I have been to see a builder of medium-voltage switchgear who needs an indoor busbar support insulator for 12 kV. It holds the end of a live bar, or a round fixed contact, off the earthed frame, and screens that live end from the phases beside it. Each panel takes three, and they expect 12,000 a year.

**What it fits**
- The frame has one M20 hole per phase. The bolt stands 25 to 30 mm through it.
- The conductor's face lies 130 ±0.5 mm from the frame.
- The main conductor bolt is M16 and reaches 18 to 23 mm past the conductor. The bar must not swing on it. They will drill further holes where we say, and use DIN 6796 conical washers throughout.
- The bar is up to 80 mm wide, comes in from one side and ends 40 mm past the M16. The round contact is up to 85 mm across. Either joint stands up to 80 mm deep, and all of that needs screening.
- Room per phase: 190 mm along the bar, 130 mm across it, 255 mm out from the frame.

**What it must stand**
- 28 kV for one minute, 75 kV impulse, and no partial discharge in service.
- At least 120 mm through air and 200 mm over the surface, live to earth.
- A fault of 63 kA peak, with phases 210 mm apart and 0.9 m of bar on each support. It must not break below 8 kN at the conductor.
- Air down to -25 °C, and a bar at up to 95 °C.

A fitter holds it up with one hand while starting the bolt, so 2.5 kg at most. It is a middle-priced product: it must be sound, but they will compare offers.

We are a resin moulding works with a small turning shop. Our moulds open in two halves, with slides only above and below, and we have no means of machining the resin afterwards.

---

**What pushes on it**

The fault sets the strength. Two bars 210 mm apart at 63 kA peak push each other with 2×10⁻⁷ × 63,000² / 0.21 = 3.8 kN per metre. Over 0.9 m that is 3.4 kN, sideways, at the conductor's face. I design for 4 kN working load and aim to break above 10 kN. With the conductor 130 mm from the frame, 4 kN makes 520 N m at the frame joint.

The electrical side is tight in one dimension only. The height is fixed at 130 mm and 120 mm of it must be air, so metal at the two ends may take up 10 mm of it at most. Metal caps outside a post, deep enough for bolts reaching 30 and 23 mm, would leave 77 mm of air. The threads therefore go inside the insulation, in blind inserts, with solid resin between them.

**One piece from frame to screen**

The screen could be separate barrier sheets between phases. The frame has only one hole per phase, so the sheets would need fixings of their own, and they would leave the back of the joint open. I make column and screen one casting: a round column on a flat web, with a wall down each side and a third across the rear. The bar enters at the open end.

The column is a solid lump 80 mm across. An injection-moulded thermoplastic that thick would shrink and leave voids, and voids ionise at 12 kV. I choose silica-filled epoxy, degassed under vacuum and gelled under pressure in a steel mould, then cured in an oven. At 12,000 a year the mould is justified.

**The column**

A plain column would give about 174 mm of surface path from the web's free edge to the frame, short of 200. Five ribs at 11 mm pitch make six grooves, each 8 mm deep, and turn 66 mm of plain length into about 132 mm of surface. The total becomes about 240 mm. I count from the web's edge, because the bar runs only 5 mm below the web and I don't trust that gap.

Deeper grooves would add path that I don't need and take strength that I do. The core is 64 mm across. At the groove nearest the frame the lever is 103 mm, so 4 kN gives 412 N m. Counting only the resin ring outside a 40 mm insert, the section modulus is 21,800 mm³ and the stress 19 MPa. With a 60 mm core it would be 24 MPa. Each groove ends in one full radius of 3.4 mm, since the bending stress peaks there.

**Holding on to the frame by one bolt**

If the frame insert stood proud of the resin, the post would stand on its metal face, 30 mm across. The M20 at 130 N m pulls with about 130 / (0.2 × 0.020) = 32.5 kN. A moment of 520 N m shifts that force 16 mm off centre, beyond the 15 mm edge, and the post would tip. So I sink the insert 6.5 mm and let the resin end face seat on a ring 34 to 78 mm across.

The bolt now pulls on the insert for good. A plain knurled cylinder would hang on its bond to the resin, at 95 °C, for the life of the panel. I make the insert a spool instead: a 30 mm neck, a 40 mm collar, a 28 mm waist and a 40 mm head. The two shoulders project 1,190 mm² and bear 27 MPa with no bond at all, and they press the resin against the frame.

**The live end**

Here the reverse is right. The M16 insert, 30 mm across, and two M8 inserts stand 1 mm proud of the resin, so the conductor is clamped on metal alone and the clamping force never passes through resin. At 60 N m the M16 pulls 18.8 kN on a ring of about 470 mm², or 40 MPa.

The M8 screws stop the bar swinging. Conical washers for M16 and M8 are 39 and 18 mm across, so holes 30 mm either side of the centre leave 1.5 mm between washers. The common patterns of 36 and 46 mm would make them overlap. The price is a hole pattern of our own, to which the builder must drill.

A round seat, 82 mm across and 4 mm high, surrounds the inserts where they would otherwise stand bare below the web. The buried ends of all four inserts are domed to keep the field down. Between the frame insert and the M16 insert there is 50.5 mm of solid resin.

The M20 thread is 27 mm deep, below a 6.5 mm recess, so a bolt standing 30 mm through the frame does not bottom. The M16 thread is 26 mm deep, for bolts reaching 23 mm. The M8 threads are 12 mm deep, and I ask for screws that enter 10 mm at most. All four inserts are turned from free-cutting brass bar, knurled against turning, grooved and nickel-plated.

**The shroud**

The walls reach 100 mm past the conductor's face, so an 80 mm deep joint is covered. They are 6 mm thick at the rim and about 7 at the web, which is 8 mm thick. Near the web the room between the straight walls is about 91 mm, enough for an 80 mm bar. An 85 mm contact would have under 3 mm each side, so each side wall swells by 4 mm opposite the column and leaves nearly 7.

**How the mould opens**

The halves part along the column's axis, down the ribs. The rib flanks slope 6 degrees, the web's top falls away half a degree to each side, and the rear wall is crowned by 3 mm, all so that the halves draw. A core with 1.5 degrees of draft forms the shroud's inside and leaves downwards. An upper slide forms the whole mounting face, so no parting line crosses it, and carries the recess plug. There are no threads in resin and nothing to machine.

**Order of work**

Cap the inserts' faces and threads, then blast, degrease, prime and preheat them. Screw the frame insert to the plug and the other three to the core. Close the mould, fill it under pressure and hold until the resin gels. Release the inserts, draw the slides, open the halves, trim, cure, and gauge the threads. Test each piece for withstand voltage and partial discharge. The bolts and washers are the builder's.

**Check against the brief**

- Conductor face to frame: 130 mm nominal, set by core and slide. The ±0.5 is to be measured on first castings.
- Air, live to earth: met, 129.5 mm at the low limit against 120, straight up from the bar in front of the web.
- Surface path: met, about 240 mm against 200.
- 28 kV, 75 kV and partial discharge: to be tested. The thinnest cover between live metal and the column's skin is 4.5 mm of resin over the buried ends of the M8 inserts, which comes of getting their washers clear. That stays open: if it discharges there, the chamfer at the column's foot must grow.
- Fault force of 3.4 kN: met by calculation for cold resin, with a nominal 19 MPa in the worst groove at 4 kN against 70 to 85, which leaves room for the stress peak at its root. The resin's strength at 95 °C has to be found, and the post tested with a hot bar. The end face starts to lift at one edge at about 2.9 kN. At 4 kN the force is 16 mm off centre on a ring of 39 mm radius, so the post does not tip while the bolt keeps 13.3 kN of its 32.5. What creep in the warm resin takes is still to be worked out.
- Breaking load of 8 kN: to be tested. The same sum, which leaves out the stress peak at the groove's root, gives 47 MPa at 10 kN, and I estimate 58 with shrinkage stress, against 70 to 85 MPa for cold resin. If the end face were held so that it could not lift, I estimate up to 84 MPa at 10 kN, which leaves nothing. Strength with a hot bar is also unproven. Before release the peak must be calculated, cold and hot; if it is too high, the core must be thicker, and the 40 mm of spare surface path allows that.
- Bolts, washers, bar and contact: met as worked out above. The rear wall clears a bar ending 40 mm past the bolt.
- Screening: met, the walls reach 20 mm beyond an 80 mm deep joint.
- Bar not swinging on its bolt: met by the two M8 screws. The post itself is kept from turning on the frame only by the friction of its one bolted joint, which is to be calculated and tested under a fault; if it slips, the end face needs a peg, and the builder must be asked for its hole.
- Room: met, 170 mm along the bar, 116 across it and 230 out from the frame, within 190, 130 and 255.
- Mass: met, 1.98 kg against 2.5, of which about 1.6 is resin.
- -25 °C air and a 95 °C bar: not shown. I rate it for -25 to 110 °C, and a resin grade that suits has yet to be chosen. Cracking round the inserts is to be tested by thermal cycling.
- Mould limits: met, with a two-part mould and slides above and below only.
- 12,000 a year: to be tested. The gelling time decides how many moulds that takes.
- Price: not costed; to be done before we offer.

design.py (build123d, millimetres) builds the pieces and their assembly, and ends with product, the parts list, where each made piece names the folder of its shop programs. Its other words: joins: how the copies of a body hold; order: each copy with the way it comes from, and how far; stands: false if it is held, hung or bolted down; mounted: what a wall, door or bench holds; in_place: wound, tied or threaded where it sits; carries: the load of its use; yearly: how many are made in a year; spec: the ratings, loads, sizes and flows of such a product; tolerances: datums, sizes and fits that matter, by piece.

FILE: design.py
"""Shrouded epoxy busbar support insulator, 12 kV, indoor: one casting on four brass inserts.
It holds and screens a bar's end or a fixed contact, which comes in at the shroud's open end."""
from collections import namedtuple
from math import radians, sin, tan

from build123d import *

KV = 12

# Shroud, sized at its rim; the column's axis is at x = 0 and the open end toward -x
SHROUD_H = 113
SHROUD_W = 108
FRONT = 110  # axis to the walls' free ends
REAR = 60  # axis to the middle of the rear wall
REAR_CROWN = 3  # draft for the mould halves, whose parting line runs down the ribs on y = 0
REAR_CORNER_R = 8
BULGE = 4  # each wall swells round the axis to clear the contact and a spanner
BULGE_BLEND_R = 100
WALL = 6  # a third wall like the side walls closes the rear
OUTER_DRAFT = 1
CORE_DRAFT = 1.5
CORE_CORNER_R = 7
WEB = 8
WEB_DRAFT = 0.5  # its top falls away to both sides of the parting line
WEB_FRONT = 92  # axis to the web's free edge
WEB_ROOT_R = 3
WALL_CORNER_R = 5
OUTER_EDGE_R = 4
INNER_EDGE_R = 1.5
EDGE_R = 1

# Column
COLUMN_D = 80
COLUMN_H = 117
ROOT_CHAMFER = 5
RIBS = 5
RIB_PITCH = 11
FIRST_RIB = 32.5  # below the frame face
RIB_FLANK = 6
RIB_TIP_R = 1.75
RIB_ROOT_D = 64  # each groove ends in one full radius, where the bending stress peaks
RECESS_D = 32
RECESS_DEPTH = 6.5
PLUG_DRAFT = 3

# Mounting faces at the IEC 60273 post height, with ISO 261 threads: M20 to the frame; M16 and two M8 to the conductor
POST_H = 130  # frame face to the faces of the three live inserts
STAND_OFF = 1  # these stand proud of the resin, so that the conductor is clamped on metal alone
SEAT_D = 82
SEAT_DRAFT = 15
LOCATING_PITCH = 60  # the maker's own: DIN 6796 conical washers M16 and M8, 39 and 18 across, lie 1.5 apart
TOP = SHROUD_H + COLUMN_H
LIVE_Z = TOP - POST_H
SEAT_Z = LIVE_Z + STAND_OFF

# Blind inserts with ISO metric threads: knurled against turning, grooved against pulling, domed against discharge
# A groove is (from, to, root diameter); one that starts before the face leaves a neck. torque: the bolt's limit in N m
# The diamond knurl, 0.3 deep, is rolled on the full diameter but drawn smooth
Insert = namedtuple("Insert", "d length dome_r thread pitch thread_depth drill_d drill_depth torque grooves")
# The frame insert is a spool: its collar and head are wider than the recess, and press the resin against the frame
FRAME = Insert(d=40, length=38, dome_r=12, thread=20, pitch=2.5, thread_depth=27, drill_d=17.5, drill_depth=31,
               torque=130, grooves=((-3, 7, 30), (13, 21, 28)))
LIVE = Insert(d=30, length=35, dome_r=8, thread=16, pitch=2, thread_depth=26, drill_d=14, drill_depth=29.5,
              torque=60, grooves=((8, 14, 26), (18, 24, 26)))
LOCATING = Insert(d=14, length=17, dome_r=4, thread=8, pitch=1.25, thread_depth=12, drill_d=6.8, drill_depth=14,
                  torque=10, grooves=((3, 8, 12),))  # short, to keep 4.5 of resin over it
GROOVE_R = 2
LIP_R = 1
DRILL_POINT = 140
MOUTH_CHAMFER = 0.3  # in pitches

FRAME_PLACE = Location((0, 0, TOP - RECESS_DEPTH), (180, 0, 0))
LIVE_PLACE = Location((0, 0, LIVE_Z))
LOCATING_PLACES = [Location((side * LOCATING_PITCH / 2, 0, LIVE_Z)) for side in (-1, 1)]


def insert_section(size):
    """Half section of an insert's outside; its face lies on z = 0 and its buried end toward +z."""
    r = size.d / 2
    with BuildSketch(Plane.XZ) as section:
        Rectangle(r, size.length, align=Align.MIN)
        for start, end, root_d in size.grooves:
            with Locations((root_d / 2, start)):
                RectangleRounded(r, end - start, GROOVE_R, align=Align.MIN, mode=Mode.SUBTRACT)
        fillet([v for v in section.vertices().group_by(Axis.X)[-1] if 0 < v.Y < size.length], LIP_R)
        fillet(section.vertices().group_by(Axis.Y)[-1].sort_by(Axis.X)[-1], size.dome_r)
    return section.sketch


def insert_blank(size):
    with BuildPart() as blank:
        revolve(insert_section(size).face(), Axis.Z)
    return blank.part


def tapped_insert(size):
    major, core, mouth = size.thread / 2, size.drill_d / 2, MOUTH_CHAMFER * size.pitch
    point = core / tan(radians(DRILL_POINT / 2))
    with BuildPart() as insert:
        add(insert_blank(size))
        with BuildSketch(Plane.XZ):
            Polygon((0, 0), (major + mouth, 0), (major, mouth), (major, size.thread_depth), (core, size.thread_depth),
                    (core, size.drill_depth), (0, size.drill_depth + point), align=None)
        revolve(axis=Axis.Z, mode=Mode.SUBTRACT)
    return insert.part


def make_frame_insert():
    return tapped_insert(FRAME)


def make_live_insert():
    return tapped_insert(LIVE)


def make_locating_insert():
    return tapped_insert(LOCATING)


def shroud_plan(inset, corner_r):
    """The rim's outline, inset from the outside of the walls and running on past their free ends."""
    half, front, rear = SHROUD_W / 2 - inset, FRONT + 2 * WALL, REAR - inset
    with BuildSketch() as plan:
        with BuildLine():
            Polyline((rear - REAR_CROWN, half), (-front, half), (-front, -half), (rear - REAR_CROWN, -half))
            ThreePointArc((rear - REAR_CROWN, -half), (rear, 0), (rear - REAR_CROWN, half))
        make_face()
        fillet(plan.vertices().group_by(Axis.X)[-1], corner_r)
        with BuildSketch():
            Circle(half + BULGE)
            Rectangle(COLUMN_D, 2 * SHROUD_W, mode=Mode.INTERSECT)
        fillet([v for v in plan.vertices() if abs(v.X) < COLUMN_D / 2], BULGE_BLEND_R + inset)
    return plan.sketch


def shroud_core():
    """The room between the walls, which rises through the top in front of the web."""
    with BuildPart() as core:
        extrude(shroud_plan(WALL, CORE_CORNER_R), SHROUD_H + WEB, dir=(0, 0, 1), taper=CORE_DRAFT)
        with BuildSketch(Plane.XZ) as web:
            with Locations((-WEB_FRONT, SHROUD_H - WEB)):
                Rectangle(WEB_FRONT + REAR, 3 * WEB, align=Align.MIN)
            fillet(web.vertices().group_by(Axis.X)[0], INNER_EDGE_R)
        extrude(amount=SHROUD_W, both=True, mode=Mode.SUBTRACT)
        ceiling = core.faces().filter_by(Plane.XY).sort_by(Axis.Z)[1]
        fillet(ceiling.edges().sort_by(Axis.X)[1:], WEB_ROOT_R)
    return core.part


def column_section():
    """Half section of the column. The ribs' flanks run to sharp points, which are then rounded."""
    r, slope = COLUMN_D / 2, tan(radians(RIB_FLANK))
    reach = 1 / sin(radians(RIB_FLANK)) - 1  # from a rounding to its sharp point, in radii
    over = RIB_TIP_R * reach
    tip, root = r + over, r + over - RIB_PITCH / 2 / slope
    upper = TOP - FIRST_RIB + RIB_PITCH
    lower = upper - (RIBS + 1) * RIB_PITCH
    ribs = [(root if k % 2 else tip, upper - k * RIB_PITCH / 2) for k in range(1, 2 * RIBS + 2)]
    foot = (r + ROOT_CHAMFER + EDGE_R, SHROUD_H - EDGE_R)  # the chamfer runs on into the web
    floor = (RECESS_D / 2 - RECESS_DEPTH * tan(radians(PLUG_DRAFT)), TOP - RECESS_DEPTH)
    with BuildSketch(Plane.XZ) as section:
        Polygon((0, foot[1]), foot, (r, SHROUD_H + ROOT_CHAMFER), (r, lower + over * slope),
                *ribs[::-1], (r, upper - over * slope), (r, TOP), (RECESS_D / 2, TOP), floor, (0, floor[1]), align=None)
        fillet([v for v in section.vertices() if lower < v.Y < upper and v.X < r - RIB_TIP_R], (RIB_ROOT_D / 2 - root) / reach)
        fillet([v for v in section.vertices() if lower < v.Y < upper and v.X > r - RIB_TIP_R], RIB_TIP_R)
        fillet(section.vertices().group_by(Axis.Y)[-1], EDGE_R)
    return section.sketch


def web_edges(body):
    """The edges of the two slopes of the web's top."""
    return body.faces().filter_by(GeomType.PLANE).sort_by(Axis.Z)[-2:].edges()


def make_body():
    with BuildPart() as body:
        # Shroud: a drafted block, rounded all along its outer edges, then hollowed and rounded along its inner ones
        extrude(shroud_plan(0, REAR_CORNER_R), SHROUD_H, dir=(0, 0, 1), taper=OUTER_DRAFT)
        split(bisect_by=Plane.YZ.offset(-FRONT))
        for side in (-1, 1):
            split(bisect_by=Plane.XY.offset(SHROUD_H).rotated((side * WEB_DRAFT, 0, 0)), keep=Keep.BOTTOM)
        fillet(body.faces().sort_by(Axis.X)[0].edges().sort_by(SortBy.LENGTH)[:3], WALL_CORNER_R)
        fillet([e for e in web_edges(body) if abs(e.center().Y) > SHROUD_W / 3], OUTER_EDGE_R)
        add(shroud_core(), mode=Mode.SUBTRACT)
        fillet([e for e in web_edges(body) if abs(e.center().X + WEB_FRONT) < EDGE_R / 10], INNER_EDGE_R)
        # Raised seat for the conductor
        with BuildSketch(Plane.XY.offset(SEAT_Z)):
            Circle(SEAT_D / 2)
        extrude(amount=SHROUD_H - WEB - SEAT_Z, taper=-SEAT_DRAFT)
        fillet(body.edges(Select.LAST).filter_by(GeomType.CIRCLE), INNER_EDGE_R)
        # Column
        revolve(column_section().face(), Axis.Z)
        # The resin closes round the inserts
        for size, places in ((FRAME, [FRAME_PLACE]), (LIVE, [LIVE_PLACE]), (LOCATING, LOCATING_PLACES)):
            blank = insert_blank(size)
            with Locations(*places):
                add(blank, mode=Mode.SUBTRACT)
    return body.part


if __name__ == "__main__":
    locating_insert = make_locating_insert()
    assembly = Compound(children=[
        Location() * make_body(),  # Body-1
        FRAME_PLACE * make_frame_insert(),  # Frame insert-1
        LIVE_PLACE * make_live_insert(),  # Live insert-1
        *[place * locating_insert for place in LOCATING_PLACES],  # Locating insert
    ])

INSERTS = ["Frame insert-1", "Live insert-1", "Locating insert-1", "Locating insert-2"]
product = {
    "name": "Shrouded epoxy busbar support insulator, 12 kV",
    "yearly": 12000,
    "pieces": {
        # The resin is silica-filled, coloured through, and cured in an oven after it leaves the mould
        "Body": {"folder": "body", "material": "cast epoxy", "finish": "#c4341f plastic"},
        "Frame insert": {"folder": "frame_insert", "material": "brass C360", "finish": "nickel"},
        "Live insert": {"folder": "live_insert", "material": "brass C360", "finish": "nickel"},
        "Locating insert": {"folder": "locating_insert", "material": "brass C360", "finish": "nickel"},
    },
    "joins": [["Body-1", insert, "overmould"] for insert in INSERTS],
    # The inserts are screwed to the mould's core and plug, and the resin is fed in round them under pressure
    "order": [{"put": INSERTS}, {"put": ["Body-1"], "in_place": "poured"}],
    "stands": False,
    "mounted": ["Frame insert-1"],  # the panel's bolt pulls on this insert, and the body's end face bears on the frame
    "carries": [{"on": ["Live insert-1"], "newtons": 4000, "way": [0, 1, 0]}],  # working load; meant to break above 10 kN
    # From the mounting face and the column: the seats of the three live inserts, which set the post's height and the bolt pattern
    "tolerances": {"Body": {"datums": [[COLUMN_D / 3, 0, TOP], [COLUMN_D / 2, 0, TOP - RIB_PITCH]], "features": [
        {"at": [0, 0, LIVE_Z + LIVE.length], "place": 0.5},
        {"at": [0, 0, SEAT_Z], "d": LIVE.d, "position": 0.5},
        *[{"at": [place.position.X, 0, SEAT_Z], "d": LOCATING.d, "position": 0.5} for place in LOCATING_PLACES]]},
        "Frame insert": {"datums": [[FRAME.d / 3, 0, 0]]}},
    "spec": {
        "volts": KV * 1000, "hz": 50, "bil_kv": 75, "amps": 1250, "ka": 25,  # amps and ka flow in the bar that it holds
        "celsius": [-25, 110], "grams": 1980,
        "tighten_newton_metres": {f"M{size.thread}": size.torque for size in (FRAME, LIVE, LOCATING)},
        "size": [FRONT + REAR, SHROUD_W + 2 * BULGE, TOP],
        "mates": [["Frame insert-1", "M20"], ["Live insert-1", "M16"], ["Locating insert-1", "M8"], ["Locating insert-2", "M8"]],
    },
}
